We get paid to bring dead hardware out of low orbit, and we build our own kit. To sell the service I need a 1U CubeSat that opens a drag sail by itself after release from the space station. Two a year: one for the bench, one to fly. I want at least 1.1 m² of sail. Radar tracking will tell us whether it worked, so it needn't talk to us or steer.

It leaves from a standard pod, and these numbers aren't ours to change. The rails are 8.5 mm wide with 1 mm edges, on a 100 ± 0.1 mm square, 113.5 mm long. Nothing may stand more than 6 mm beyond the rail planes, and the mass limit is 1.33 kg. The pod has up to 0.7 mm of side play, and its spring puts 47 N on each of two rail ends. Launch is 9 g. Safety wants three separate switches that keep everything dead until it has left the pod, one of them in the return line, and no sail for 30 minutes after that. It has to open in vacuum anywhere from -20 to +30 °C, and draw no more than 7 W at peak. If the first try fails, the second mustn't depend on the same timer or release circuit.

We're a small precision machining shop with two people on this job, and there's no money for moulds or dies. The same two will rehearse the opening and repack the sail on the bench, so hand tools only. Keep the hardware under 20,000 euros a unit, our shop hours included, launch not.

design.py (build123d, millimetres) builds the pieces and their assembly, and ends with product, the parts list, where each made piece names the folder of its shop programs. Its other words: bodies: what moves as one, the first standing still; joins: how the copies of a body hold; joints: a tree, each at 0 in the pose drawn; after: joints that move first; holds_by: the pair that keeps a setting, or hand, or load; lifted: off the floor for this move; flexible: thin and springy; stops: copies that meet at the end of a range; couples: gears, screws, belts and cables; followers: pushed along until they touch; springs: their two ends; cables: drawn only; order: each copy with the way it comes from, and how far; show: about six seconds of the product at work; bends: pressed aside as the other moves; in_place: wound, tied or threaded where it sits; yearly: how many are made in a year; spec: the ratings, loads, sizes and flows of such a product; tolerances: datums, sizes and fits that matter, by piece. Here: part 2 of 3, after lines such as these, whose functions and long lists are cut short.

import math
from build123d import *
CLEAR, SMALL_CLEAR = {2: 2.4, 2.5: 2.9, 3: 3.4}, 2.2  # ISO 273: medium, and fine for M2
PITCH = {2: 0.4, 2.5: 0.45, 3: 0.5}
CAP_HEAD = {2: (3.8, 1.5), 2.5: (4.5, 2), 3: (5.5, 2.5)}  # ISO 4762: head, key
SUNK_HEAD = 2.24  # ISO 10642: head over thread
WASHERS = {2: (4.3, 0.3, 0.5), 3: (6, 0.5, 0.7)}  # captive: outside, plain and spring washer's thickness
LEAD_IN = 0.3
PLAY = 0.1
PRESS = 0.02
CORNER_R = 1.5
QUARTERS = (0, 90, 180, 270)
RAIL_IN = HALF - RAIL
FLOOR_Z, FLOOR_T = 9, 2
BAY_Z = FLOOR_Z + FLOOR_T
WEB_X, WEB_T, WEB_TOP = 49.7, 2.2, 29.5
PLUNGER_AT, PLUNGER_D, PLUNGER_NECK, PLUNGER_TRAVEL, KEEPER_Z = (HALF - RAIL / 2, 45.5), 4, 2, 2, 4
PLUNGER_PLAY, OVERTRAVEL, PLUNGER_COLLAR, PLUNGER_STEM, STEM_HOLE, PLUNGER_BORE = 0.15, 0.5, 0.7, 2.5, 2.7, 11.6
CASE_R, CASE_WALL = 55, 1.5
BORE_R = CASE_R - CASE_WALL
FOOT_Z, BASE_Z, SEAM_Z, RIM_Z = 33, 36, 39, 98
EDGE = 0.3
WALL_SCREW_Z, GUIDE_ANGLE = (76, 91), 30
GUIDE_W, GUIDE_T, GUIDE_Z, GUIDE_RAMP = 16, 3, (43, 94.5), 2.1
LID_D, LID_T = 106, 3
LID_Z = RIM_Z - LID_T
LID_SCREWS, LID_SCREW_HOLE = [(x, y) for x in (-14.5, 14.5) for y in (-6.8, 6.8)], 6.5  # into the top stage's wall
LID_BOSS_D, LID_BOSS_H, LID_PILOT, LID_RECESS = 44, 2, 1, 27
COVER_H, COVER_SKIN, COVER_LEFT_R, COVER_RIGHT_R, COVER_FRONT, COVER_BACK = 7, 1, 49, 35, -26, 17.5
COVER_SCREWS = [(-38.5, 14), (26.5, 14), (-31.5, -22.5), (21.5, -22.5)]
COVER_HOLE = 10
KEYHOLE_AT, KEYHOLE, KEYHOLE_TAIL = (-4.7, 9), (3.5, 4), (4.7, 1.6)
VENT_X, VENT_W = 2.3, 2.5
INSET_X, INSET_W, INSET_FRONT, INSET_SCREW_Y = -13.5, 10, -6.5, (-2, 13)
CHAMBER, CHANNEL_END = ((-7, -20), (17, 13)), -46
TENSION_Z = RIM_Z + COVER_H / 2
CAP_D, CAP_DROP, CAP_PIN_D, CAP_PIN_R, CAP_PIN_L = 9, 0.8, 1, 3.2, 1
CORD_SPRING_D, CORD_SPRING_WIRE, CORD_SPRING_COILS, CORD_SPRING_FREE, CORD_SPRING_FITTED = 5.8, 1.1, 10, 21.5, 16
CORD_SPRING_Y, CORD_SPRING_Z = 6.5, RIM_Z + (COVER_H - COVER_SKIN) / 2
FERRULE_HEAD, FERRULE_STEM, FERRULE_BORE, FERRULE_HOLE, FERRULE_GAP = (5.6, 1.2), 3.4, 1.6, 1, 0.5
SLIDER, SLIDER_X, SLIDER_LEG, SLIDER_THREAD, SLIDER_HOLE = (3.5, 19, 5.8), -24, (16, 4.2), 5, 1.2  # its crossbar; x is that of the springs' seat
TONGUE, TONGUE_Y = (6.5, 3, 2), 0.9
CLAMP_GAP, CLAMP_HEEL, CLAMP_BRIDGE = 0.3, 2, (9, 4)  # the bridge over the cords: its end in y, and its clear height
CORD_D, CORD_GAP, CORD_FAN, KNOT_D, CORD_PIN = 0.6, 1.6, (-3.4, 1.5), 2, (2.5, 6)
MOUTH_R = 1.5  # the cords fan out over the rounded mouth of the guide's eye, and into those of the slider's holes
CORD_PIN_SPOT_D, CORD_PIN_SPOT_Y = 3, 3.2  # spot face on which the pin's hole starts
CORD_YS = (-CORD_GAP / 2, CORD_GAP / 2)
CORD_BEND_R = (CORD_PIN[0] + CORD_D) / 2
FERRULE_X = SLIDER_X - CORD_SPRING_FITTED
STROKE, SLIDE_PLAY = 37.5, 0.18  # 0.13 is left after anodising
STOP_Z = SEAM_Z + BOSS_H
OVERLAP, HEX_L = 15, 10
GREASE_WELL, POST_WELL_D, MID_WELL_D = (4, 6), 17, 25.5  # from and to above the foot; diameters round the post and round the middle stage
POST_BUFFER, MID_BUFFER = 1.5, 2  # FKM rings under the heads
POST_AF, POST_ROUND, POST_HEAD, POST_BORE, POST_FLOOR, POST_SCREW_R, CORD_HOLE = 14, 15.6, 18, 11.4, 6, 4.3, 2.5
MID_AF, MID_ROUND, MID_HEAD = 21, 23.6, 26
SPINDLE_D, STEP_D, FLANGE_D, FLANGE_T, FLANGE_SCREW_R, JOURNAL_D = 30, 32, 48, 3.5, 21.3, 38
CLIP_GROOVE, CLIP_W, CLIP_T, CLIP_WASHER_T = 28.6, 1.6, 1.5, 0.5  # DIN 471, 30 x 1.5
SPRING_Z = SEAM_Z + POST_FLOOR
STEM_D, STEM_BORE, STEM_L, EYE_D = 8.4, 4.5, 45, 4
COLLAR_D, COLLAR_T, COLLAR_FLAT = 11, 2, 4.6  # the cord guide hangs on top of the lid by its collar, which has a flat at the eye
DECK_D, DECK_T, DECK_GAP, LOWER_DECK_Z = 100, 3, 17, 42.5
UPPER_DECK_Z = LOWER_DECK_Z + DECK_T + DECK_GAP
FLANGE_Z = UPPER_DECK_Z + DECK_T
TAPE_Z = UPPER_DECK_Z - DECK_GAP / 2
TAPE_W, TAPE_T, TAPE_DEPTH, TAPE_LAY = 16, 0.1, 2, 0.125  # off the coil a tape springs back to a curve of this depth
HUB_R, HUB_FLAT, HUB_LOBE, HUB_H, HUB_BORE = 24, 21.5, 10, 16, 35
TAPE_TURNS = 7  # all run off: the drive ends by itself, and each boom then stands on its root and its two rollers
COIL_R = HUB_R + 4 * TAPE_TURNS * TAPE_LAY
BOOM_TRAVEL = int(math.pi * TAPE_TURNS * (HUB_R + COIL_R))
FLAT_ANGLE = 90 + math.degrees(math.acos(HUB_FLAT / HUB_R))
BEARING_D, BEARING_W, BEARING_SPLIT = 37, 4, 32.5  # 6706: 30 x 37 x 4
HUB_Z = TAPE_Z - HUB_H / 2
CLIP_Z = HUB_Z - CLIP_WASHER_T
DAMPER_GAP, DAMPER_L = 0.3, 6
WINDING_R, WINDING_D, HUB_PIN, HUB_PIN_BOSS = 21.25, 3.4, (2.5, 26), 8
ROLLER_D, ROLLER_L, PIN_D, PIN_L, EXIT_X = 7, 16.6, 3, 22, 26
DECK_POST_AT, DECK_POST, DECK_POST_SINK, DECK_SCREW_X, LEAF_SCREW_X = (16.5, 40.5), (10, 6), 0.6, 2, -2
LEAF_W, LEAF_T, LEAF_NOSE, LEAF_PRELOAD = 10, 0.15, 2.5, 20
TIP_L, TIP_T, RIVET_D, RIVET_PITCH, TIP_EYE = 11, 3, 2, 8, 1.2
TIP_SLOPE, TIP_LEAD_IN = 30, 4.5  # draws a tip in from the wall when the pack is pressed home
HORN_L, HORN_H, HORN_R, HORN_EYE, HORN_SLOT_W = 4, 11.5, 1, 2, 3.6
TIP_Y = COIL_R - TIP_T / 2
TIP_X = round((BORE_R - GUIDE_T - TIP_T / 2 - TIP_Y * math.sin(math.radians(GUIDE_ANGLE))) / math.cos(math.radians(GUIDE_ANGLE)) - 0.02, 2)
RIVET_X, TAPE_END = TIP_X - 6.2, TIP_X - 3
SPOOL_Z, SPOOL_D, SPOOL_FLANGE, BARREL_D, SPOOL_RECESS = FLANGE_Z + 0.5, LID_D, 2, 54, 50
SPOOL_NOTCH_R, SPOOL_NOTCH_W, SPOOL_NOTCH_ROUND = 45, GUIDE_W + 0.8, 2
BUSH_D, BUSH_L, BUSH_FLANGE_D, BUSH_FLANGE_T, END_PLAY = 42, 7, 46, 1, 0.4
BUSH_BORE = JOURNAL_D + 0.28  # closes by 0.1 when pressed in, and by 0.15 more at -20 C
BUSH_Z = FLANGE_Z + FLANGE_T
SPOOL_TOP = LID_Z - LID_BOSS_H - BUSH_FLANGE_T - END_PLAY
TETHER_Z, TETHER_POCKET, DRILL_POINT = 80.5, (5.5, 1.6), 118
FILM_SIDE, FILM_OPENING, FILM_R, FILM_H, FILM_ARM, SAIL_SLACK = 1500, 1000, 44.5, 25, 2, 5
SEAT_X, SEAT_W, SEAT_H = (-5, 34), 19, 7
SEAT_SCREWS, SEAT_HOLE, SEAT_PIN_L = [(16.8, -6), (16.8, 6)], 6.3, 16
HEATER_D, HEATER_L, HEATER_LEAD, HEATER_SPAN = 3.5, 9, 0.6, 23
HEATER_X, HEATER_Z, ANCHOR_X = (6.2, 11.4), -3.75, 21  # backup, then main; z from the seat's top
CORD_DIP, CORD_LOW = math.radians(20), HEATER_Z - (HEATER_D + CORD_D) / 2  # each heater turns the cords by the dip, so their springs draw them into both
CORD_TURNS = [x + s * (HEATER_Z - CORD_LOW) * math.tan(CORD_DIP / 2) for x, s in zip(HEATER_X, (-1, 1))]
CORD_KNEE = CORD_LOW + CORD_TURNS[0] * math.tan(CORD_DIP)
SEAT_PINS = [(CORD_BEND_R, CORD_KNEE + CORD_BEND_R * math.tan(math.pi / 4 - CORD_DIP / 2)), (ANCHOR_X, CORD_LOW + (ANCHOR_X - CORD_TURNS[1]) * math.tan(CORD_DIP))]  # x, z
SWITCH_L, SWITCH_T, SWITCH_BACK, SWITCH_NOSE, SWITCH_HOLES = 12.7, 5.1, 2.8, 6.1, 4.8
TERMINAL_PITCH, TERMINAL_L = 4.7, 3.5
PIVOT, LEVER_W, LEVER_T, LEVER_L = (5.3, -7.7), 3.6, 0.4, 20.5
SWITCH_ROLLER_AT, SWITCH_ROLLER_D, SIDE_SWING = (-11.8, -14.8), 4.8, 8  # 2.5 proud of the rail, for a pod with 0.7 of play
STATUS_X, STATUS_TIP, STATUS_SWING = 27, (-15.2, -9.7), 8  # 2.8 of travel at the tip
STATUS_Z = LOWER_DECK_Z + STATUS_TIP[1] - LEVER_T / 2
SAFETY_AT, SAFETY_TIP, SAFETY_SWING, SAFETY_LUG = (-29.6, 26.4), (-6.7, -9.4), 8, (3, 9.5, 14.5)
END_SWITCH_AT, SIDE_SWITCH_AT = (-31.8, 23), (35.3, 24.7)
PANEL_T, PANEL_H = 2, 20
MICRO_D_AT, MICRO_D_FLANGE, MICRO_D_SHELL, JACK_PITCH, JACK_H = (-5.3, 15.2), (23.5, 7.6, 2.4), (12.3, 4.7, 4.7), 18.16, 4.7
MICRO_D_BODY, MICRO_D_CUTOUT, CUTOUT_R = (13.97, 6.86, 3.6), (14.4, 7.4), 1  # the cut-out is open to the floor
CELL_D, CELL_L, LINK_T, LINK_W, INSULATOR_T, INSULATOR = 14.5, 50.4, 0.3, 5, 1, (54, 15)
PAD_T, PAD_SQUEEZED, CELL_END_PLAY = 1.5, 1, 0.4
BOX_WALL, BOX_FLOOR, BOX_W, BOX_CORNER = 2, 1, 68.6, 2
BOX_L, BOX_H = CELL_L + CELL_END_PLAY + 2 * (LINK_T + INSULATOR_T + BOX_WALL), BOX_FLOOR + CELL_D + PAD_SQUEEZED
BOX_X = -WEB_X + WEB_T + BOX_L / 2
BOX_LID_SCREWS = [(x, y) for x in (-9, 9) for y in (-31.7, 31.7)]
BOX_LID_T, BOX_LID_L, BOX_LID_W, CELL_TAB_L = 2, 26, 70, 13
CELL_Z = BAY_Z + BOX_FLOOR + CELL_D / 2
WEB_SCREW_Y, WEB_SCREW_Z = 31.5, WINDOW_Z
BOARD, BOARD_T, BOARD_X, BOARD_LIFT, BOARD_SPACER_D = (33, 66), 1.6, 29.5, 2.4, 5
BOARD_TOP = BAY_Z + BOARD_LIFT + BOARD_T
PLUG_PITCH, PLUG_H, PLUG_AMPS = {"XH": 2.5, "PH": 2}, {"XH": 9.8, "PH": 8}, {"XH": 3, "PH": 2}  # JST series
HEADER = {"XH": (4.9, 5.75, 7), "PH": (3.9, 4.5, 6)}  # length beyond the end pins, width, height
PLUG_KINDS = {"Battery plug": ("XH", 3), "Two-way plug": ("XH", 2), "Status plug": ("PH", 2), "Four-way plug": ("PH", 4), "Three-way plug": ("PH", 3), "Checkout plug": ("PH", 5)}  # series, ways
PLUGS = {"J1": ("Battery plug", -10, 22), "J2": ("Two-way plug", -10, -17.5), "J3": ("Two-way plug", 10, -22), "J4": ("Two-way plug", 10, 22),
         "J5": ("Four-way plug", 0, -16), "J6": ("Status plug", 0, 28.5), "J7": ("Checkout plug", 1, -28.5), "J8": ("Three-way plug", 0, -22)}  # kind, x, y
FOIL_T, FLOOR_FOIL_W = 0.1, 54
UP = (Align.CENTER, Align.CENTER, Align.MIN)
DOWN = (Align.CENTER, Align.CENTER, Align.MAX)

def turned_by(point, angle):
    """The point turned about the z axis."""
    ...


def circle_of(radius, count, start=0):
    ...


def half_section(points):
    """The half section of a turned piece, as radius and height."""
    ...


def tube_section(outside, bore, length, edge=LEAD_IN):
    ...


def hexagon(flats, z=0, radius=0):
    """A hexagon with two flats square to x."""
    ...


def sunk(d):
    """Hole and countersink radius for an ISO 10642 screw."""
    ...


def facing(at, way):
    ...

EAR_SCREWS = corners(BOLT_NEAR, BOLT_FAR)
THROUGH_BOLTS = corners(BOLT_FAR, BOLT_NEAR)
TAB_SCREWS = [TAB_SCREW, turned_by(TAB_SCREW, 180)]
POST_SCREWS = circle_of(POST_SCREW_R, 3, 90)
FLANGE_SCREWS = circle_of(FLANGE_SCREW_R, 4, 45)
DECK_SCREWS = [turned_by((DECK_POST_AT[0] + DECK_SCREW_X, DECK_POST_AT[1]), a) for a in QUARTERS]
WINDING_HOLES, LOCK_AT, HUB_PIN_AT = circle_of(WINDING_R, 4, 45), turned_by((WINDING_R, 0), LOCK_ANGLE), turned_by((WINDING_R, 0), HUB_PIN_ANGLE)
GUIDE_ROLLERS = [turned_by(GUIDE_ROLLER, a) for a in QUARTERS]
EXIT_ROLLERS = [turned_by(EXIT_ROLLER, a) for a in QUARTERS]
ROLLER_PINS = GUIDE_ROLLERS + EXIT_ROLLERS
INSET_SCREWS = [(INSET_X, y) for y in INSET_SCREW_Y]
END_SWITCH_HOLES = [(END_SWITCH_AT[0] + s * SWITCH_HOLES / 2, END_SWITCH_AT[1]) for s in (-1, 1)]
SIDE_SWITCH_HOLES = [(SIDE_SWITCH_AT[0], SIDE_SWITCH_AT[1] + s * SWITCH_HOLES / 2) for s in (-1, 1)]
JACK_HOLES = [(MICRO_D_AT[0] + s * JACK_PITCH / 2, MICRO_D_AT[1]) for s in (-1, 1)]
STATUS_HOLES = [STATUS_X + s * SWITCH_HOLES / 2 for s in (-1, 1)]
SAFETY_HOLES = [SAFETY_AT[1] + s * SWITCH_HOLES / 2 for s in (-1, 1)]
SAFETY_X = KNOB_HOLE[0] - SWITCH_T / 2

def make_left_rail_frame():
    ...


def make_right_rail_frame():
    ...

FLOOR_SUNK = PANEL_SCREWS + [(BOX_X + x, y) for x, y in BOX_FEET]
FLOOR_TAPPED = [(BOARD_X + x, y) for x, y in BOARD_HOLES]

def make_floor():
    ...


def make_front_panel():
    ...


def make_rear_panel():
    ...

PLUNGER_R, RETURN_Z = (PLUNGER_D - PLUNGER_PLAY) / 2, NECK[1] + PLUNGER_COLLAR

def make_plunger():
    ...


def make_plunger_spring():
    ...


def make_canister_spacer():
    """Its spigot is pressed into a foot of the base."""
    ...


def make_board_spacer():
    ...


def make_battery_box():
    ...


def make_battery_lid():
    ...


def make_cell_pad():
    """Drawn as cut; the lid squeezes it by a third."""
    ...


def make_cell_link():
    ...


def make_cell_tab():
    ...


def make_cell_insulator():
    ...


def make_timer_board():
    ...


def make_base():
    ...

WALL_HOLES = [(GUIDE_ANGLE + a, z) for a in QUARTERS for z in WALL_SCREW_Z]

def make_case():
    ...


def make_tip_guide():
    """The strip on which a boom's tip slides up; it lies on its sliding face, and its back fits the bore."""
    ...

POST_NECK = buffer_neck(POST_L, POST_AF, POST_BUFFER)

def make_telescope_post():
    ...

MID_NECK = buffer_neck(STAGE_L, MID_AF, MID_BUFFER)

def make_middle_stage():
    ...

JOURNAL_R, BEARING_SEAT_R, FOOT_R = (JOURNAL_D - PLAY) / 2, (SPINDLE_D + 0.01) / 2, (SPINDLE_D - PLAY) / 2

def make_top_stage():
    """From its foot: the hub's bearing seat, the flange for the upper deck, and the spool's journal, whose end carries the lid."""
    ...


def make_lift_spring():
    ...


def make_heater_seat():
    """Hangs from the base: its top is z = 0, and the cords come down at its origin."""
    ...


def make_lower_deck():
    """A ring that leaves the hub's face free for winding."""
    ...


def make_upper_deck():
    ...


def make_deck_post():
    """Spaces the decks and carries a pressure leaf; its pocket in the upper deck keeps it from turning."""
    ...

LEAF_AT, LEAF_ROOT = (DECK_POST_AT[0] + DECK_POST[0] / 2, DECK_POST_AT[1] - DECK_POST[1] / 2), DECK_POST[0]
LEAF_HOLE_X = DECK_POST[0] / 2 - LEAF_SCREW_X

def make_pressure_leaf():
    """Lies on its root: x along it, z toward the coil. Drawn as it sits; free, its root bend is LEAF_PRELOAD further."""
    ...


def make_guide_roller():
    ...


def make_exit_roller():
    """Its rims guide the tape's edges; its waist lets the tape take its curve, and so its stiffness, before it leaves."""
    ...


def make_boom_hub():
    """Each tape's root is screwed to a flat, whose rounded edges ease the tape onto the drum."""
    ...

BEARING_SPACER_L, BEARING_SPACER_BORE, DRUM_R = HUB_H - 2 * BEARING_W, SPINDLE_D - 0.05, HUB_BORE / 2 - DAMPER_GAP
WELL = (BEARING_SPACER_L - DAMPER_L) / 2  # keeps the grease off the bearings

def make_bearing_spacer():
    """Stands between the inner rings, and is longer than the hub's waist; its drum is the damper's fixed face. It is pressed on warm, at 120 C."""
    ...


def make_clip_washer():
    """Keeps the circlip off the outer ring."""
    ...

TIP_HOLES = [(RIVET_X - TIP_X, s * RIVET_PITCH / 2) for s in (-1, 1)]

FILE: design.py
TIP_EYE_AT = ((TIP_T - HORN_L) / 2, TAPE_W / 2 + HORN_H - HORN_EYE)


def make_boom_tip():
    """Lies flat: x along the boom from the centre of its round nose, y up along the tape's width."""
    nose, slope = TIP_T / 2, math.tan(math.radians(TIP_SLOPE))
    with BuildPart() as tip:
        with BuildSketch(Plane.XZ):
            Circle(nose)
            Rectangle(TIP_L - nose, TIP_T, align=(Align.MAX, Align.CENTER))
        extrude(amount=TAPE_W / 2, both=True)
        with BuildSketch(Plane.XZ.offset(-TAPE_W / 2)) as horn:
            Circle(nose)
            Rectangle(HORN_L - nose, TIP_T, align=(Align.MAX, Align.CENTER))
            fillet(horn.vertices().group_by(Axis.X)[0], HORN_R)
        extrude(amount=-HORN_H)
        with BuildSketch():
            with Locations((nose, -TAPE_W / 2)):
                Polygon((-TIP_LEAD_IN, 0), (1, 0), (1, (TIP_LEAD_IN + 1) / slope), align=None)
        extrude(amount=TIP_T, both=True, mode=Mode.SUBTRACT)
        with Locations(*TIP_HOLES):
            Hole((RIVET_D + PLAY) / 2)
        with Locations(facing((*TIP_EYE_AT, -nose), (0, 0, -1))):
            CounterSinkHole(TIP_EYE / 2, TIP_EYE / 2 + LEAD_IN, counter_sink_angle=90)
    return tip.part


SPOOL_H, RECESS_H = SPOOL_TOP - SPOOL_Z, BUSH_Z + BUSH_FLANGE_T - SPOOL_Z
SPOOL_SECTION = [(SPOOL_RECESS / 2, 0, LEAD_IN), (SPOOL_D / 2, 0), (SPOOL_D / 2, SPOOL_FLANGE), (BARREL_D / 2, SPOOL_FLANGE), (BARREL_D / 2, SPOOL_H, 0.5), (BUSH_D / 2, SPOOL_H, 0.5),
                 (BUSH_D / 2, RECESS_H, 0.5), (SPOOL_RECESS / 2, RECESS_H)]
TETHER_FLOOR, POINT_SLOPE = BARREL_D / 2 - TETHER_POCKET[1], math.radians(90 - DRILL_POINT / 2)
TETHER_EYE = round(TETHER_FLOOR - (TETHER_POCKET[0] - 2 - CORD_D) / 2 * math.tan(POINT_SLOPE) + CORD_D / 2 / math.cos(POINT_SLOPE), 2)
BUSH_R = (BUSH_D + 0.09) / 2
BUSH_SECTION = [(BUSH_BORE / 2, 0, LEAD_IN), (BUSH_FLANGE_D / 2, 0), (BUSH_FLANGE_D / 2, BUSH_FLANGE_T), (BUSH_R, BUSH_FLANGE_T), (BUSH_R, BUSH_L, 0.5), (BUSH_BORE / 2, BUSH_L, LEAD_IN)]


def make_film_spool():
    with BuildPart() as spool:
        revolve(half_section(SPOOL_SECTION))
        with BuildSketch():
            with PolarLocations(SPOOL_NOTCH_R, 4, GUIDE_ANGLE):
                RectangleRounded(SPOOL_NOTCH_W, SPOOL_NOTCH_W, SPOOL_NOTCH_ROUND, align=(Align.MIN, Align.CENTER))
        extrude(amount=SPOOL_FLANGE, mode=Mode.SUBTRACT)
        fillet([e for e in spool.edges().filter_by(Axis.Z) if math.hypot(e.center().X, e.center().Y) > SPOOL_D / 2 - PLAY and abs(e.center().Y) > PLAY], SPOOL_NOTCH_ROUND / 2)
        chamfer([e for face in spool.faces().filter_by(Plane.XY).sort_by(SortBy.AREA)[-2:] for e in face.outer_wire().edges()], EDGE)
        # a screw in a drilled pocket clamps the eye of each of the sail's tethers
        with Locations(*[facing((x, y, TETHER_Z - SPOOL_Z), (x, y, 0)) for x, y in circle_of(TETHER_FLOOR, 4)]):
            CounterSinkHole(2 / 2, TETHER_POCKET[0] / 2, (BARREL_D - BUSH_D) / 2, DRILL_POINT)
    return spool.part


def make_spool_bush():
    with BuildPart() as bush:
        revolve(half_section(BUSH_SECTION))
    return bush.part


LID_PILOT_D = 2 * JOURNAL_R + 0.05


def make_lid():
    with BuildPart() as lid:
        Cylinder(LID_D / 2, LID_T, align=UP)
        chamfer(lid.edges().filter_by(GeomType.CIRCLE), EDGE)
        # boss that centres it on the top stage and keeps the spool down
        revolve(half_section([(LID_RECESS / 2, 0), (LID_RECESS / 2, LID_PILOT - LID_BOSS_H), (LID_PILOT_D / 2, LID_PILOT - LID_BOSS_H), (LID_PILOT_D / 2, -LID_BOSS_H, LEAD_IN),
                              (LID_BOSS_D / 2, -LID_BOSS_H, LEAD_IN), (LID_BOSS_D / 2, 0)]))
        with Locations((0, 0, LID_T)):
            CounterSinkHole(CAP_D / 2, CAP_D / 2 + LEAD_IN, counter_sink_angle=90)
        with Locations(*COVER_SCREWS, *INSET_SCREWS):
            Hole(2 / 2)
        with Locations(*[(x, y, LID_T) for x, y in LID_SCREWS]):
            CounterSinkHole(**sunk(2.5))
    return lid.part


CAP_TOP, CAP_R = LID_T + COVER_H - CAP_DROP, (CAP_D + 0.04) / 2
EYE_Z = LID_T + EYE_D / 4
STEM_HOLE_TOP = EYE_Z + EYE_D / 2
CORD_PIN_AT = (-CORD_BEND_R, 0, LID_T - CORD_PIN[0] / 2)
CAP_PINS = circle_of(CAP_PIN_R, 2)
CORD_GUIDE_SECTION = [(STEM_BORE / 2, -STEM_L, 0.5), (STEM_D / 2, -STEM_L, 0.8), (STEM_D / 2, -LEAD_IN), (CAP_R, LEAD_IN), (CAP_R, LID_T), (COLLAR_D / 2, LID_T),
                      (COLLAR_D / 2, LID_T + COLLAR_T), (CAP_R, LID_T + COLLAR_T), (CAP_R, CAP_TOP, LEAD_IN), (0, CAP_TOP), (0, STEM_HOLE_TOP), (STEM_BORE / 2, STEM_HOLE_TOP)]


def bell_mouth(d):
    """What is milled off to round the mouth of a hole of that diameter, in a face at z = 0."""
    with BuildPart() as waste:
        with BuildSketch(Plane.XZ):
            Rectangle(d / 2 + MOUTH_R, MOUTH_R, align=(Align.MIN, Align.MAX))
            with Locations((d / 2 + MOUTH_R, -MOUTH_R)):
                Circle(MOUTH_R, mode=Mode.SUBTRACT)
        revolve()
    return waste.part


def make_cord_guide():
    """The cords run up its bore, over a cross pin and out by the eye, and draw its collar down on the lid, whose underside is z = 0; its stem guides the spring."""
    with BuildPart() as guide:
        revolve(half_section(CORD_GUIDE_SECTION))
        with Locations(facing((-COLLAR_FLAT, 0, EYE_Z), (-1, 0, 0))):
            Box(COLLAR_D, COLLAR_D, COLLAR_T, align=UP, mode=Mode.SUBTRACT)
            Hole(EYE_D / 2, COLLAR_FLAT)
            add(bell_mouth(EYE_D), mode=Mode.SUBTRACT)
        with Locations(facing(CORD_PIN_AT, (0, 1, 0))):
            Hole((CORD_PIN[0] - PRESS) / 2)
        with Locations(Pos(0, CORD_PIN_SPOT_Y, 0) * facing(CORD_PIN_AT, (0, 1, 0))):
            Cylinder(CORD_PIN_SPOT_D / 2, CAP_R, align=UP, mode=Mode.SUBTRACT)
        with Locations(*[(x, y, CAP_TOP) for x, y in CAP_PINS]):
            Hole(CAP_PIN_D / 2, CAP_PIN_L)
    return guide.part


INSET_L = COVER_BACK - INSET_FRONT


def make_top_cover():
    with BuildPart() as cover:
        with BuildSketch() as outline:
            for radius, side in ((COVER_LEFT_R, Align.MAX), (COVER_RIGHT_R, Align.MIN)):
                with BuildSketch(mode=Mode.PRIVATE) as end:
                    Circle(radius)
                    with Locations((0, COVER_FRONT)):
                        Rectangle(radius, COVER_BACK - COVER_FRONT, align=(side, Align.MIN), mode=Mode.INTERSECT)
                add(end.sketch)
        extrude(amount=COVER_H)
        chamfer(cover.edges().group_by(Axis.Z)[0] + cover.edges().group_by(Axis.Z)[-1], EDGE)
        # chamber for the cords, channel for the slider, and vent
        with BuildSketch():
            with Locations(CHAMBER[0]):
                RectangleRounded(CHAMBER[1][0] - CHAMBER[0][0], CHAMBER[1][1] - CHAMBER[0][1], 3, align=Align.MIN)
            with Locations((CHANNEL_END, 0)):
                RectangleRounded(-CHANNEL_END, SLIDER[1] + 2 * PLAY, 2, align=(Align.MIN, Align.CENTER))
            with Locations((VENT_X, 0)):
                Rectangle(VENT_W, 1 - COVER_FRONT, align=(Align.CENTER, Align.MAX))
        extrude(amount=COVER_H - COVER_SKIN, mode=Mode.SUBTRACT)
        # centre opening, keyholes and the notch for the inset
        with BuildSketch():
            Circle(COVER_HOLE / 2)
            with PolarLocations(0, 2):
                with Locations(KEYHOLE_AT):
                    RectangleRounded(*KEYHOLE, 0.75)
                    RectangleRounded(*KEYHOLE_TAIL, 0.75, align=(Align.MIN, Align.CENTER))
            with Locations((INSET_X, INSET_FRONT)):
                RectangleRounded(INSET_W, INSET_L + 3, CORNER_R, align=(Align.CENTER, Align.MIN))
        extrude(amount=COVER_H, mode=Mode.SUBTRACT)
        with Locations(*[(x, y, COVER_H) for x, y in COVER_SCREWS]):
            CounterSinkHole(**sunk(2))
        with Locations(facing((-COVER_LEFT_R, 0, TENSION_Z - RIM_Z), (-1, 0, 0))):
            CounterSinkHole(depth=COVER_LEFT_R + CHANNEL_END + 1, **sunk(2))
    return cover.part


def make_cord_clamp():
    """The inset of the top cover, which locks the cords' setting. It stands on a heel and on the slider's tongue alone, and bridges the cords, so that they follow their springs."""
    with BuildPart() as clamp:
        with BuildSketch() as plan:
            with Locations((0, INSET_FRONT + PLAY)):
                Rectangle(INSET_W - 2 * PLAY, INSET_L - PLAY, align=(Align.CENTER, Align.MIN))
            fillet(plan.vertices().group_by(Axis.Y)[0], CORNER_R)
        extrude(amount=COVER_H)
        with Locations((0, INSET_FRONT)):
            Box(INSET_W, INSET_L - CLAMP_HEEL, CLAMP_GAP, align=(Align.CENTER, Align.MIN, Align.MIN), mode=Mode.SUBTRACT)
            Box(INSET_W, CLAMP_BRIDGE[0] - INSET_FRONT, CLAMP_BRIDGE[1], align=(Align.CENTER, Align.MIN, Align.MIN), mode=Mode.SUBTRACT)
        with Locations((0, TONGUE_Y, TONGUE[2])):
            Box(INSET_W - 2 * PLAY, TONGUE[1], CLAMP_BRIDGE[1] - TONGUE[2], align=UP)
        with Locations(*[(0, y, COVER_H) for y in INSET_SCREW_Y]):
            CounterSinkHole(**sunk(2))
    return clamp.part


SLIDER_HOLES = [(SLIDER[0], s * CORD_SPRING_Y, CORD_SPRING_Z - RIM_Z) for s in (-1, 1)]
SLIDER_BORE = SLIDER[0] + SLIDER_LEG[0] - SLIDER_THREAD


def make_tension_slider():
    """A crossbar for the two springs, with a leg between them for the screw and a tongue for the clamp."""
    with BuildPart() as slider:
        with BuildSketch() as plan:
            Rectangle(*SLIDER[:2], align=(Align.MIN, Align.CENTER))
            Rectangle(*SLIDER_LEG, align=(Align.MAX, Align.CENTER))
            fillet([v for v in plan.vertices() if abs(v.X) < PLAY and abs(v.Y) < SLIDER_LEG[1]], CORNER_R)
        extrude(amount=SLIDER[2])
        with BuildSketch() as tongue:
            Rectangle(*SLIDER[:2], align=(Align.MIN, Align.CENTER))
            with Locations((SLIDER[0], TONGUE_Y)):
                Rectangle(*TONGUE[:2], align=(Align.MIN, Align.CENTER))
            fillet([v for v in tongue.vertices() if abs(v.X - SLIDER[0]) < PLAY and abs(v.Y) < TONGUE[1]], CORNER_R)
        extrude(amount=TONGUE[2])
        with Locations(*[facing(at, (1, 0, 0)) for at in SLIDER_HOLES]):
            Hole(SLIDER_HOLE / 2)
            add(bell_mouth(SLIDER_HOLE), mode=Mode.SUBTRACT)
        with Locations(facing((SLIDER[0], 0, TENSION_Z - RIM_Z), (1, 0, 0))):
            CounterBoreHole(2 / 2, SMALL_CLEAR / 2, SLIDER_BORE)
    return slider.part


def make_cord_spring():
    with BuildPart() as spring:
        Cylinder(CORD_SPRING_D / 2, CORD_SPRING_FITTED, align=UP)
        Hole(CORD_SPRING_D / 2 - CORD_SPRING_WIRE)
    return spring.part


FERRULE_L = CORD_SPRING_FITTED - FERRULE_GAP
FERRULE_SECTION = [(FERRULE_BORE / 2, -FERRULE_L, 0.2), (FERRULE_STEM / 2, -FERRULE_L, LEAD_IN), (FERRULE_STEM / 2, 0), (FERRULE_HEAD[0] / 2, 0), (FERRULE_HEAD[0] / 2, FERRULE_HEAD[1], 0.2),
                   (FERRULE_HOLE / 2, FERRULE_HEAD[1], 0.15), (FERRULE_HOLE / 2, -0.5), (FERRULE_BORE / 2, -0.6)]


def make_cord_ferrule():
    """Its head, on z = 0, lies between spring and knot; its stem keeps the cord off the coils, and meets the slider before the spring is solid."""
    with BuildPart() as ferrule:
        revolve(half_section(FERRULE_SECTION))
    return ferrule.part


# ======== Bought parts


def make_cap_screw(d, length, washers=False):
    """ISO 4762; with washers, a plain and a spring washer are captive under the head."""
    head, key = CAP_HEAD[d]
    outside, plain, spring = WASHERS[d] if washers else (0, 0, 0)
    seat = plain + spring
    under = [(outside / 2, 0), (outside / 2, plain), (head / 2 - 0.2, plain), (head / 2, plain + 0.1), (head / 2, seat - 0.1), (head / 2 - 0.3, seat), (head / 2, seat + 0.1)] if washers else [(head / 2, 0)]
    with BuildPart() as screw:
        revolve(half_section([(0, seat - length), (d / 2, seat - length, 0.12 * d), (d / 2, 0), *under, (head / 2, seat + d, 0.09 * d), (0, seat + d)]))
        extrude(hexagon(key, seat + d), amount=-0.55 * d, mode=Mode.SUBTRACT)
    return screw.part


def make_sunk_screw(d, length):
    head = SUNK_HEAD * d / 2
    with BuildPart() as screw:
        revolve(half_section([(0, -length), (d / 2, -length, 0.1 * d), (d / 2, d / 2 - head), (head, 0), (0, 0)]))
        extrude(hexagon(0.65 * d), amount=-0.44 * d, mode=Mode.SUBTRACT)
    return screw.part


def make_pan_screw(length):
    """ISO 7045, M2."""
    with BuildPart() as screw:
        revolve(half_section([(0, -length), (1, -length, 0.24), (1, 0), (2, 0), (2, 1.6, 0.8), (0, 1.6)]))
        with Locations((0, 0, 1.6)):
            Box(2, 0.5, 0.9, align=DOWN, mode=Mode.SUBTRACT)
            Box(0.5, 2, 0.9, align=DOWN, mode=Mode.SUBTRACT)
    return screw.part


def make_dowel(d, length):
    with BuildPart() as pin:
        Cylinder(d / 2, length, align=UP)
        chamfer(pin.edges().filter_by(GeomType.CIRCLE), d / 10)
    return pin.part


def make_rivet():
    grip, head, high = TIP_T + TAPE_T, 0.87 * RIVET_D, 0.5 * RIVET_D
    with BuildPart() as rivet:
        revolve(half_section([(0, -grip - high), (head, -grip - high, 0.7), (head, -grip), (RIVET_D / 2, -grip), (RIVET_D / 2, 0), (head, 0), (head, high, 0.7), (0, high)]))
    return rivet.part


def make_bearing_ring(outside, bore):
    with BuildPart() as ring:
        revolve(half_section(tube_section(outside, bore, BEARING_W, 0.2)))
    return ring.part


def make_ring(bore, cord):
    """An O-ring, or a cord's eye."""
    with BuildPart() as ring:
        Torus((bore + cord) / 2, cord / 2)
    return ring.part


def make_damping_grease():
    """The film round the damper's drum, with a bead in the well at each end."""
    outside, bead, low, high = HUB_BORE / 2 - 0.02, (STEP_D / 2 + DRUM_R) / 2, -WELL / 2, DAMPER_L + WELL / 2
    with BuildPart() as film:
        revolve(half_section([(outside, low), (outside, high), (bead, high), (bead, DAMPER_L), (DRUM_R, DAMPER_L), (DRUM_R, 0), (bead, 0), (bead, low)]))
    return film.part


def make_lift_grease(across, well_d):
    """The film in a hexagon foot, with its store in the well."""
    with BuildPart() as film:
        extrude(hexagon(across), amount=HEX_L)
        with Locations((0, 0, GREASE_WELL[0])):
            Cylinder(well_d / 2, GREASE_WELL[1] - GREASE_WELL[0], align=UP)
        extrude(hexagon(across - SLIDE_PLAY + 0.04), amount=HEX_L, mode=Mode.SUBTRACT)
    return film.part


def make_circlip():
    with BuildPart() as clip:
        with BuildSketch():
            with Locations((-0.7, 0)):
                Circle(CLIP_GROOVE / 2 + 2.8)
            with Locations((CLIP_GROOVE / 2 + 2, 0)):
                RectangleRounded(5.5, 11, 2)
                Rectangle(8, 2.5, mode=Mode.SUBTRACT)
                with Locations((0.4, -3.3), (0.4, 3.3)):
                    Circle(1, mode=Mode.SUBTRACT)
            Circle(CLIP_GROOVE / 2, mode=Mode.SUBTRACT)
        extrude(amount=-CLIP_T)
    return clip.part


def make_boom_coil():
    """A tape as wound: its root lies on a flat of the hub, and three others lie between its turns."""
    root = [turned_by((HUB_FLAT + t, 4), FLAT_ANGLE) for t in (0, TAPE_T)]
    spiral = [[turned_by((HUB_R + t + k * TAPE_LAY / 2, 0), 90 - 45 * k) for k in range(8 * TAPE_TURNS + 1)] for t in (0, TAPE_T)]
    with BuildPart() as coil:
        with BuildSketch():
            with BuildLine():
                Polyline(spiral[0][0], *root, spiral[1][0])
                for side in spiral:
                    for k in range(0, len(side) - 1, 2):
                        ThreePointArc(*side[k:k + 3])
                Line(spiral[0][-1], spiral[1][-1])
            make_face()
        extrude(amount=TAPE_W / 2, both=True)
        with Locations(facing(turned_by((HUB_FLAT, 0, 0), FLAT_ANGLE), turned_by((1, 0, 0), FLAT_ANGLE))):
            Cylinder(SMALL_CLEAR / 2, 1, mode=Mode.SUBTRACT)
    return coil.part


def make_boom_end():
    """The same tape's straight end, from the coil through the rollers to its tip."""
    with BuildPart() as end:
        with BuildSketch():
            Rectangle(TAPE_END, TAPE_W, align=(Align.MIN, Align.CENTER))
            with Locations(*[(TIP_X + x, y) for x, y in TIP_HOLES]):
                Circle((RIVET_D + PLAY) / 2, mode=Mode.SUBTRACT)
        extrude(amount=-TAPE_T)
    return end.part


def make_sail_film():
    """Pleated to a band, and wrapped round the spool in four arms that end at its corners."""
    with BuildPart() as film:
        with BuildSketch():
            Circle(FILM_R - FILM_ARM)
            with PolarLocations(0, 4):
                with Locations((0, FILM_ARM / 2)):
                    with BuildSketch(mode=Mode.PRIVATE) as arm:
                        Circle(FILM_R - FILM_ARM / 2)
                        Rectangle(FILM_R, FILM_R, align=(Align.MAX, Align.MIN), mode=Mode.INTERSECT)
                    add(arm.sketch)
            Circle(BARREL_D / 2 + 0.02, mode=Mode.SUBTRACT)
        extrude(amount=FILM_H)
    return film.part


MELT_Z = BASE_Z - 1


def make_cord(side):
    """From the heater seat, at z = 0, up through the telescope, over the pin, and through slider and ferrule on that side to its stopper knot."""
    top, lane, hole = RIM_Z + CORD_D / 2 - MELT_Z, side * (CORD_SPRING_Y - CORD_GAP / 2), CORD_SPRING_Z - MELT_Z
    aside, knot = side * (CORD_FAN[1] - CORD_GAP / 2), (FERRULE_X - FERRULE_HEAD[1] - KNOT_D / 2, lane, hole)
    with BuildPart() as cord:
        with BuildLine() as run:
            FilletPolyline((0, 0, 0), (0, aside, top), (CORD_FAN[0], aside, top), (SLIDER_X + SLIDER[0] - MOUTH_R, lane, hole), knot, radius=CORD_BEND_R)
        with BuildSketch(Plane(origin=(0, 0, 0), z_dir=(0, aside, top))):
            Circle(CORD_D / 2)
        sweep(path=run.line)
        with Locations(facing(knot, (1, 0, 0))):
            Cylinder(KNOT_D / 2, KNOT_D)
    return cord.part


def make_cord_tail():
    """The same cord in the seat, whose top is z = 0: round the first pin, under both heaters, and to its spliced eye on the second."""
    x, z = SEAT_PINS[1]
    splice = (x - CORD_BEND_R * math.cos(CORD_DIP), 0, z - CORD_BEND_R * math.sin(CORD_DIP))
    with BuildPart() as tail:
        with BuildLine() as run:
            FilletPolyline((0, 0, MELT_Z - BASE_Z), (0, 0, CORD_KNEE), *[(at, 0, CORD_LOW) for at in CORD_TURNS], splice, radius=CORD_BEND_R)
        with BuildSketch(Plane.XY.offset(MELT_Z - BASE_Z)):
            Circle(CORD_D / 2)
        sweep(path=run.line)
        with Locations(facing((x, 0, z), (0, 1, 0))):
            Torus(CORD_BEND_R + 0.05, CORD_D / 2 + 0.05)
    return tail.part


def make_heater():
    with BuildPart() as heater:
        Cylinder(HEATER_D / 2, HEATER_L)
        fillet(heater.edges().filter_by(GeomType.CIRCLE), 0.6)
        Cylinder(HEATER_LEAD / 2, HEATER_SPAN)
    return heater.part


def make_switch():
    """x along the case, y toward the terminals, z through the screw holes."""
    with BuildPart() as switch:
        with BuildSketch():
            with Locations((0, (SWITCH_BACK - SWITCH_NOSE) / 2)):
                RectangleRounded(SWITCH_L, SWITCH_BACK + SWITCH_NOSE, 0.5)
            with Locations((4.9, -7)):
                RectangleRounded(6.2, 4, 1)
            with Locations((-SWITCH_HOLES / 2, 0), (SWITCH_HOLES / 2, 0)):
                Circle(1.1, mode=Mode.SUBTRACT)
        extrude(amount=SWITCH_T)
        chamfer(switch.faces().sort_by(Axis.Z)[-1].outer_wire().edges(), EDGE)
        with Locations(*[facing((k * TERMINAL_PITCH, SWITCH_BACK, SWITCH_T / 2), (0, 1, 0)) for k in (-1, 0, 1)]):
            Cylinder(0.6, TERMINAL_L, align=UP)
            with Locations((0, 0, TERMINAL_L)):
                Cylinder(1, 1.2, align=DOWN)
        with Locations((PIVOT[0] + 1.5, -SWITCH_NOSE, SWITCH_T / 2)):
            Box(6, 4, LEVER_W + 0.2, align=(Align.MAX, Align.MAX, Align.CENTER), mode=Mode.SUBTRACT)
        with Locations(PIVOT):
            Hole(0.55)
    return switch.part

def make_lever(end, roller=False):
    """The switch's lever on its pivot pin, in the switch's own frame."""
    with BuildPart() as lever:
        with BuildSketch(Plane.XY.offset(SWITCH_T / 2)):
            SlotCenterPoint(((PIVOT[0] + end[0]) / 2, (PIVOT[1] + end[1]) / 2), end, LEVER_T)
            with Locations(PIVOT):
                Circle(0.9)
            if roller:
                with Locations(end):
                    Circle(SWITCH_ROLLER_D / 2)
        extrude(amount=LEVER_W / 2, both=True)
        with Locations(PIVOT):
            Cylinder(0.5, SWITCH_T, align=UP)
    return lever.part


def d_shape(width, height, z):
    with BuildSketch(Plane.XY.offset(z)) as sketch:
        Trapezoid(width + 0.6, height, 80, rotation=180)
        fillet(sketch.vertices(), height / 3.2)
    return sketch.sketch


def make_connector():
    width, height, reach = MICRO_D_SHELL
    face = MICRO_D_FLANGE[2]
    with BuildPart() as connector:
        with BuildSketch():
            RectangleRounded(*MICRO_D_FLANGE[:2], 0.8)
            with Locations((-JACK_PITCH / 2, 0), (JACK_PITCH / 2, 0)):
                Circle(1.15, mode=Mode.SUBTRACT)
        extrude(amount=face)
        extrude(d_shape(width, height, face), amount=reach)
        extrude(d_shape(width - 1, height - 1, face + reach), amount=-0.8, mode=Mode.SUBTRACT)
        with Locations(*[(1.27 * (k - (ways - 1) / 2), y, face + reach) for ways, y in ((8, 0.55), (7, -0.55)) for k in range(ways)]):
            Hole(0.4, 3)
        with BuildSketch():
            RectangleRounded(*MICRO_D_BODY[:2], 0.5)
        extrude(amount=-MICRO_D_BODY[2])
    return connector.part


JACK_L = MICRO_D_FLANGE[2] + PANEL_T + 0.2


def make_jack_post():
    with BuildPart() as post:
        extrude(hexagon(3.2, radius=0.4), amount=JACK_H)
        Cylinder(1, JACK_L, align=DOWN)
        with Locations((0, 0, JACK_H)):
            Hole(0.9, JACK_H - 1)
    return post.part


def make_cell():
    with BuildPart() as cell:
        revolve(half_section([(0, -CELL_L / 2), (CELL_D / 2, -CELL_L / 2, 0.4), (CELL_D / 2, CELL_L / 2 - 1.2, 0.4), (2.5, CELL_L / 2 - 1.2), (2.5, CELL_L / 2), (0, CELL_L / 2)]))
    return cell.part


def make_plug(series, ways):
    """A keyed wire housing in its header."""
    ends, width, height = HEADER[series]
    length = (ways - 1) * PLUG_PITCH[series] + ends
    with BuildPart() as plug:
        Box(length, width, height, align=UP)
        Box(length - 1.1, width - 1.1, PLUG_H[series], align=UP)
        with Locations((0, width / 2 - 0.25, height)):
            Box(1.2, 1, 1.2, align=UP)
    return plug.part


def make_foil(length, width):
    with BuildPart() as foil:
        Box(length, width, FOIL_T, align=UP)
    return foil.part


# ======== Places

X, Y, Z = (1, 0, 0), (0, 1, 0), (0, 0, 1)
NX, NY, NZ = (-1, 0, 0), (0, -1, 0), (0, 0, -1)
FRONT_REAR = [Rot(0, 0, 0), Rot(0, 0, 180)]
AROUND = [Rot(0, 0, a) for a in QUARTERS]


def upright(x, y, z):
    """Stands a flat piece up with its top toward -y."""
    return Location(Plane(origin=(x, y, z), x_dir=X, z_dir=NY))


def across(x, y, z):
    """Stands a flat piece up with its top toward +x."""
    return Location(Plane(origin=(x, y, z), x_dir=Y, z_dir=X))


def above(places, z):
    return [Pos(x, y, z) for x, y in places]


def below(places, z):
    return [facing((x, y, z), NZ) for x, y in places]


END_SWITCHES = [turn * upright(END_SWITCH_AT[0], -RAIL_IN, END_SWITCH_AT[1]) for turn in FRONT_REAR]
SIDE_SWITCH = Location(Plane(origin=(SIDE_SWITCH_AT[0], -RAIL_IN - SWITCH_T, SIDE_SWITCH_AT[1]), x_dir=NZ, z_dir=Y))
STATUS_SWITCH = Location(Plane(origin=(STATUS_X, SEAT_W / 2 + SWITCH_T, STATUS_Z), x_dir=NX, z_dir=NY))
SAFETY_SWITCH = Location(Plane(origin=(SAFETY_X + SWITCH_T, *SAFETY_AT), x_dir=Z, z_dir=NX))
CELL_Y = [(k - 1.5) * CELL_D for k in range(4)]
CELL_ENDS = (BOX_X - CELL_L / 2, BOX_X + CELL_L / 2)
TAB_Z = CELL_Z + CELL_TAB_L / 2 - LINK_W / 2
BACKUP_HEATER, MAIN_HEATER = [(x, 0, BASE_Z + HEATER_Z) for x in HEATER_X]
INSULATOR_X = (BOX_X - BOX_L / 2 + BOX_WALL, BOX_X + BOX_L / 2 - BOX_WALL - INSULATOR_T)
BEARING_Z = (HUB_Z, HUB_Z + HUB_H - BEARING_W)
FILM_Z = SPOOL_Z + SPOOL_FLANGE
ON_BOARD = {name: Pos(BOARD_X + x, y, BOARD_TOP) for name, (_, x, y) in PLUGS.items()}

if __name__ == "__main__":
    sems_m3x8, sems_m3x35, sems_m2x5, sems_m2x8 = (make_cap_screw(d, length, washers=True) for d, length in ((3, 8), (3, 35), (2, 5), (2, 8)))
    cap_m25x6, cap_m2x6, cap_m2x10 = (make_cap_screw(d, length) for d, length in ((2.5, 6), (2, 6), (2, 10)))
    sunk_m3x10, sunk_m25x10, sunk_m25x8, sunk_m25x6, sunk_m2x10 = (make_sunk_screw(d, length) for d, length in ((3, 10), (2.5, 10), (2.5, 8), (2.5, 6), (2, 10)))
    switch, lever, plunger, pan_m2x3, jack_post = make_switch(), make_lever((PIVOT[0] - LEVER_L, PIVOT[1])), make_plunger(), make_pan_screw(3), make_jack_post()
    cell, link, tab, insulator = make_cell(), make_cell_link(), make_cell_tab(), make_cell_insulator()
    board_spacer, canister_spacer = make_board_spacer(), make_canister_spacer()
    battery_plug, loop_plug, status_plug, heater_plug, backup_plug, checkout_plug = (make_plug(*kind) for kind in PLUG_KINDS.values())
    guide, deck_post, roller, exit_roller, pin = make_tip_guide(), make_deck_post(), make_guide_roller(), make_exit_roller(), make_dowel(PIN_D, PIN_L)
    bush, cord_spring, ferrule, tail, heater = make_spool_bush(), make_cord_spring(), make_cord_ferrule(), make_cord_tail(), make_heater()
    inner_ring, outer_ring = make_bearing_ring(BEARING_SPLIT - PLAY, SPINDLE_D), make_bearing_ring(BEARING_D, BEARING_SPLIT + PLAY)
    coil, boom_end, tip, rivet = make_boom_coil(), make_boom_end(), make_boom_tip(), make_rivet()
    plunger_spring, leaf, seat_pin, tether, pan_m2x4, pan_m2x8 = make_plunger_spring(), make_pressure_leaf(), make_dowel(CORD_PIN[0], SEAT_PIN_L), make_ring(2, CORD_D), make_pan_screw(4), make_pan_screw(8)
    assembly = Compound(children=[
        Rot(0, 0, 180) * make_left_rail_frame(),  # Left rail frame-1
        Pos(0, 0, 0) * make_right_rail_frame(),  # Right rail frame-1
        Pos(0, 0, FLOOR_Z) * make_floor(),  # Floor-1
        upright(0, -RAIL_IN, BAY_Z) * make_front_panel(),  # Front panel-1
        Rot(0, 0, 180) * upright(0, -RAIL_IN, BAY_Z) * make_rear_panel(),  # Rear panel-1
        *[place * sunk_m25x6 for place in below(FLOOR_SUNK, FLOOR_Z)],  # Floor screw
        *[place * sems_m3x8 for place in above(EAR_SCREWS, RIM_Z) + below(TAB_SCREWS, FLOOR_Z)],  # Frame screw
        *[facing((-WEB_X, s * WEB_SCREW_Y, WEB_SCREW_Z), NX) * sems_m3x8 for s in (-1, 1)],  # Frame screw
        *[place * sems_m3x35 for place in below(THROUGH_BOLTS, FLOOR_Z)],  # Through bolt
        *[place * canister_spacer for place in above(THROUGH_BOLTS, WEB_TOP)],  # Canister spacer
        *[place * switch for place in END_SWITCHES],  # End switch
        *[place * lever for place in END_SWITCHES],  # End switch lever
        SIDE_SWITCH * switch,  # Side switch-1
        SIDE_SWITCH * make_lever(SWITCH_ROLLER_AT, roller=True),  # Side switch lever-1
        *[turn * facing((x, -RAIL_IN - SWITCH_T, z), NY) * sems_m2x8 for turn in FRONT_REAR for x, z in END_SWITCH_HOLES],  # Switch screw
        *[facing((x, -RAIL_IN - SWITCH_T, z), NY) * sems_m2x8 for x, z in SIDE_SWITCH_HOLES],  # Switch screw
        *[turn * Pos(*PLUNGER_AT, 0) * plunger for turn in FRONT_REAR[::-1]],  # Plunger
        *[turn * Pos(*PLUNGER_AT, RETURN_Z) * plunger_spring for turn in FRONT_REAR[::-1]],  # Plunger spring
        *[turn * facing((RAIL_IN, PLUNGER_AT[1], KEEPER_Z), NX) * pan_m2x3 for turn in FRONT_REAR[::-1]],  # Keeper screw
        SAFETY_SWITCH * switch,  # Safety switch-1
        SAFETY_SWITCH * make_lever(SAFETY_TIP),  # Safety switch lever-1
        *[facing((SAFETY_X + SWITCH_T, SAFETY_AT[0], z), X) * pan_m2x8 for z in SAFETY_HOLES],  # Safety switch screw
        upright(MICRO_D_AT[0], -RAIL_IN, MICRO_D_AT[1]) * make_connector(),  # Connector-1
        *[upright(x, -RAIL_IN - MICRO_D_FLANGE[2], z) * jack_post for x, z in JACK_HOLES],  # Jack post
        Pos(BOX_X, 0, BAY_Z) * make_battery_box(),  # Battery box-1
        *[facing((BOX_X, y, CELL_Z), way) * cell for y, way in zip(CELL_Y, (X, NX, X, NX))],  # Cell
        *[across(x, y, CELL_Z) * link for x, y in ((CELL_ENDS[0] - LINK_T, -CELL_D), (CELL_ENDS[1], 0), (CELL_ENDS[0] - LINK_T, CELL_D))],  # Cell link
        *[across(CELL_ENDS[1], y, TAB_Z) * tab for y in (CELL_Y[0], CELL_Y[3])],  # Cell tab
        *[across(x, 0, BAY_Z + BOX_FLOOR + INSULATOR[1] / 2) * insulator for x in INSULATOR_X],  # Cell insulator
        Pos(BOX_X, 0, BAY_Z + BOX_H - PAD_T) * make_cell_pad(),  # Cell pad-1
        Pos(BOX_X, 0, BAY_Z + BOX_H) * make_battery_lid(),  # Battery lid-1
        *[Pos(BOX_X + x, y, BAY_Z + BOX_H + BOX_LID_T) * cap_m25x6 for x, y in BOX_LID_SCREWS],  # Battery screw
        *[place * board_spacer for place in above(FLOOR_TAPPED, BAY_Z)],  # Board spacer
        Pos(BOARD_X, 0, BAY_Z + BOARD_LIFT) * make_timer_board(),  # Timer board-1
        *[place * cap_m2x6 for place in above(FLOOR_TAPPED, BOARD_TOP)],  # Board screw
        ON_BOARD["J1"] * battery_plug,  # Battery plug-1
        *[ON_BOARD[name] * loop_plug for name in ("J2", "J3", "J4")],  # Two-way plug
        ON_BOARD["J5"] * heater_plug,  # Four-way plug-1
        ON_BOARD["J8"] * backup_plug,  # Three-way plug-1
        ON_BOARD["J6"] * status_plug,  # Status plug-1
        ON_BOARD["J7"] * checkout_plug,  # Checkout plug-1
        Pos(0, 0, FLOOR_Z - FOIL_T) * make_foil(2 * WEB_X, FLOOR_FOIL_W),  # Floor tape-1
        across(WEB_X, 0, (BAY_Z + WEB_TOP) / 2) * make_foil(2 * RAIL_IN, WEB_TOP - BAY_Z),  # Side tape-1
        Pos(0, 0, BASE_Z) * make_base(),  # Base-1
        Pos(*HUB_PIN_AT, BASE_Z) * make_dowel(*HUB_PIN),  # Hub lock pin-1
        Pos(0, 0, SEAM_Z) * make_case(),  # Case-1
        *[place * sunk_m3x10 for place in below(EAR_SCREWS, FOOT_Z)],  # Case screw
        *[turn * Rot(0, 0, GUIDE_ANGLE) * Location(Plane((BORE_R - GUIDE_T, 0, GUIDE_Z[0]), Z, X)) * guide for turn in AROUND],  # Tip guide
        *[Rot(0, 0, a) * facing((CASE_R, 0, z), X) * sems_m2x5 for a, z in WALL_HOLES],  # Wall screw
        Pos(0, 0, SEAM_Z) * make_telescope_post(),  # Telescope post-1
        *[place * sunk_m25x8 for place in below(POST_SCREWS, BASE_Z)],  # Post screw
        Pos(0, 0, SEAM_Z + POST_NECK[2] - POST_BUFFER / 2) * make_ring(POST_AF, POST_BUFFER),  # Post buffer-1
        Pos(0, 0, STOP_Z) * make_middle_stage(),  # Middle stage-1
        Pos(0, 0, STOP_Z + MID_NECK[2] - MID_BUFFER / 2) * make_ring(MID_AF, MID_BUFFER),  # Stage buffer-1
        Pos(0, 0, STOP_Z) * make_top_stage(),  # Top stage-1
        Pos(0, 0, STOP_Z) * make_lift_grease(POST_AF, POST_WELL_D),  # Post grease-1
        Pos(0, 0, STOP_Z) * make_lift_grease(MID_AF, MID_WELL_D),  # Stage grease-1
        Pos(0, 0, SPRING_Z) * make_lift_spring(),  # Lift spring-1
        Pos(0, 0, BASE_Z) * make_heater_seat(),  # Heater seat-1
        *[place * sunk_m25x10 for place in below(SEAT_SCREWS, BASE_Z - SEAT_H)],  # Seat screw
        *[facing((x, -SEAT_PIN_L / 2, BASE_Z + z), Y) * seat_pin for x, z in SEAT_PINS],  # Seat pin
        facing(MAIN_HEATER, Y) * heater,  # Main heater-1
        facing(BACKUP_HEATER, Y) * heater,  # Backup heater-1
        STATUS_SWITCH * switch,  # Status switch-1
        STATUS_SWITCH * make_lever(STATUS_TIP),  # Status switch lever-1
        *[facing((x, SEAT_W / 2 + SWITCH_T, STATUS_Z), Y) * cap_m2x10 for x in STATUS_HOLES],  # Status screw
        Pos(0, 0, LOWER_DECK_Z) * make_lower_deck(),  # Lower deck-1
        Pos(0, 0, UPPER_DECK_Z) * make_upper_deck(),  # Upper deck-1
        *[place * sunk_m25x6 for place in below(FLANGE_SCREWS, UPPER_DECK_Z)],  # Pack screw
        *[turn * Pos(*DECK_POST_AT, LOWER_DECK_Z + DECK_T) * deck_post for turn in AROUND],  # Deck post
        *[turn * Location(Plane((*LEAF_AT, TAPE_Z), NX, NY)) * leaf for turn in AROUND],  # Pressure leaf
        *[turn * facing((LEAF_AT[0] - LEAF_HOLE_X, LEAF_AT[1] - LEAF_T, TAPE_Z), NY) * pan_m2x4 for turn in AROUND],  # Leaf screw
        *[place * sunk_m3x10 for place in below(DECK_SCREWS, LOWER_DECK_Z) + above(DECK_SCREWS, FLANGE_Z)],  # Deck screw
        *[place * pin for place in above(ROLLER_PINS, FLANGE_Z - PIN_L)],  # Roller pin
        *[place * roller for place in above(GUIDE_ROLLERS, TAPE_Z - ROLLER_L / 2)],  # Guide roller
        *[place * exit_roller for place in above(EXIT_ROLLERS, TAPE_Z - ROLLER_L / 2)],  # Exit roller
        *[Pos(0, 0, z) * inner_ring for z in BEARING_Z],  # Bearing inner ring
        *[Pos(0, 0, z) * outer_ring for z in BEARING_Z],  # Bearing outer ring
        Pos(0, 0, HUB_Z + BEARING_W) * make_bearing_spacer(),  # Bearing spacer-1
        Pos(0, 0, TAPE_Z - DAMPER_L / 2) * make_damping_grease(),  # Damping grease-1
        Pos(0, 0, CLIP_Z) * make_clip_washer(),  # Clip washer-1
        Pos(0, 0, CLIP_Z) * make_circlip(),  # Circlip-1
        Pos(0, 0, HUB_Z) * Rot(0, 0, FLAT_ANGLE) * make_boom_hub(),  # Boom hub-1
        *[turn * Pos(0, 0, TAPE_Z) * coil for turn in AROUND],  # Boom coil
        *[turn * Rot(0, 0, FLAT_ANGLE) * facing((HUB_FLAT + TAPE_T, 0, TAPE_Z), X) * pan_m2x3 for turn in AROUND],  # Root screw
        *[turn * upright(0, COIL_R, TAPE_Z) * boom_end for turn in AROUND],  # Boom end
        *[turn * upright(TIP_X, TIP_Y, TAPE_Z) * tip for turn in AROUND],  # Boom tip
        *[turn * upright(RIVET_X, COIL_R - TIP_T, TAPE_Z + y) * rivet for turn in AROUND for _, y in TIP_HOLES],  # Tip rivet
        Pos(0, 0, SPOOL_Z) * make_film_spool(),  # Film spool-1
        Pos(0, 0, BUSH_Z) * bush,  # Spool bush-1
        facing((0, 0, SPOOL_TOP + BUSH_FLANGE_T), NZ) * bush,  # Spool bush-2
        *[turn * facing((TETHER_EYE, 0, TETHER_Z), X) * tether for turn in AROUND],  # Sail tether
        *[turn * facing((TETHER_EYE + CORD_D / 2, 0, TETHER_Z), X) * pan_m2x4 for turn in AROUND],  # Tether screw
        Pos(0, 0, FILM_Z) * make_sail_film(),  # Sail film-1
        Pos(0, 0, LID_Z) * make_lid(),  # Lid-1
        *[place * sunk_m25x8 for place in above(LID_SCREWS, RIM_Z)],  # Lid screw
        Pos(0, 0, LID_Z) * make_cord_guide(),  # Cord guide-1
        Pos(0, -CORD_PIN[1] / 2, LID_Z) * facing(CORD_PIN_AT, Y) * make_dowel(*CORD_PIN),  # Cord pin-1
        Pos(0, CORD_YS[0], MELT_Z) * make_cord(-1),  # Hold-down cord-1
        Pos(0, CORD_YS[1], MELT_Z) * make_cord(1),  # Second hold-down cord-1
        *[Pos(0, y, BASE_Z) * tail for y in CORD_YS],  # Cord tail
        Pos(SLIDER_X, 0, RIM_Z) * make_tension_slider(),  # Tension slider-1
        *[facing((SLIDER_X, s * CORD_SPRING_Y, CORD_SPRING_Z), NX) * cord_spring for s in (-1, 1)],  # Cord spring
        *[facing((FERRULE_X, s * CORD_SPRING_Y, CORD_SPRING_Z), NX) * ferrule for s in (-1, 1)],  # Cord ferrule
        Pos(0, 0, RIM_Z) * make_top_cover(),  # Top cover-1
        Pos(INSET_X, 0, RIM_Z) * make_cord_clamp(),  # Cord clamp-1
        *[place * sunk_m2x10 for place in above(COVER_SCREWS + INSET_SCREWS, RIM_Z + COVER_H)],  # Cover screw
        facing((-COVER_LEFT_R, 0, TENSION_Z), NX) * make_sunk_screw(2, 20),  # Tension screw-1
    ])


# ======== The product


def copies(name, *numbers):
    """Copies 1 to n, or m to n."""
    return [f"{name}-{k}" for k in range(numbers[0] if len(numbers) > 1 else 1, numbers[-1] + 1)]


def made(name, material, finish, **more):
    return {name: {"folder": name.lower().replace(" ", "_"), "material": material, "finish": finish, **more}}


def standard(name, size):
    return {name: {"bought": size, "finish": "stainless steel"}}


def male(d, length):
    return [{"male": True, "d": d, "pitch": PITCH[d], "from": [0, 0, 0], "to": [0, 0, -length]}]


def sems(name, d, length):
    return {name: {"bought": f"socket cap screw M{d}x{length} with captive spring and plain washer", "material": "stainless steel 304", "finish": "stainless steel", "threads": male(d, length - sum(WASHERS[d][1:]))}}


def unit(bought, *parts):
    return {name: {"bought": bought, "finish": finish, "grams": grams, **more} for name, finish, grams, more in parts}


def put(names, way=Z, travel=30, **more):
    return {"put": [names] if isinstance(names, str) else names, "from": way, "travel": travel, **more}


def point(place, *local):
    return tuple((place * Pos(*local)).position)


AL7, AL6, STAINLESS, BRIGHT, HARD_COAT = "aluminium 7075-T6", "aluminium 6061-T6", "stainless steel 303", "aluminium", "#87866f anodised aluminium"
TAPE = f"convex tape spring, stainless 301, {TAPE_W} x {TAPE_T} x {round(BOOM_TRAVEL + TAPE_END + HUB_R * math.sin(math.radians(FLAT_ANGLE - 90)) + 4)}"
STEEL_STRIP = {"material": "stainless spring steel 301", "flexible": True}
BRAID = {"material": "cord", "flexible": True}
RELEASE = RIM_Z - HUB_Z + 0.5  # the lift at which the tips have left the rim; the film is then 7 above the rail ends
RELEASED = {"upper lift": STROKE, "lower lift": RELEASE - STROKE}
HUB_TURN = 360 * TAPE_TURNS
SPOOL_TURN = round(math.degrees(FILM_SIDE / 2 / ((BARREL_D / 2 + FILM_R) / 2)))
LEVER_RANGE = [round(math.degrees(travel / (PLUNGER_AT[0] + END_SWITCH_AT[0] + PIVOT[0] - 1)), 1) for travel in (-OVERTRAVEL, PLUNGER_TRAVEL)]
ROLLER_COPIES = copies("Guide roller", 4) + copies("Exit roller", 4)
ROLLER_BOOMS = 2 * [1, 2, 3, 4]
OUTWARD = [turned_by(X, a) for a in QUARTERS]
CORDS = ["Hold-down cord-1", "Second hold-down cord-1"]
PLUG_COPIES = ["Battery plug-1", *copies("Two-way plug", 3), "Four-way plug-1", "Three-way plug-1", "Status plug-1", "Checkout plug-1"]

WIRE_D, WIRE_BEND = 0.9, 2.8  # PTFE wire, 26 AWG, for 260 C; it is crimped to the heaters' leads
HEM_D = 2  # the film's edges are taped


def wire(colour, *path):
    """A lead in the bay, along straights that bends of one radius join."""
    path = [Vector(p) for p in path]
    ways = [(b - a).normalized() for a, b in zip(path, path[1:])]
    stations = [(path[0], ways[0])]
    for corner, before, after in zip(path[1:], ways, ways[1:]):
        short = WIRE_BEND * math.tan(math.radians(before.get_angle(after)) / 2)
        stations += [(corner - before * short, before), (corner + after * short, after)]
    stations.append((path[-1], ways[-1]))
    return {"d": WIRE_D, "finish": f"{colour} plastic", "through": [["frame", [round(v, 2) for v in at], [round(v, 3) for v in way]] for at, way in stations]}


def into(plug, pin, z):
    """The last two points of a lead that comes at height z and drops into a plug."""
    kind, x, y = PLUGS[plug]
    series, ways = PLUG_KINDS[kind]
    x += BOARD_X + (pin - (ways + 1) / 2) * PLUG_PITCH[series]
    return (x, y, z), (x, y, BOARD_TOP + PLUG_H[series])
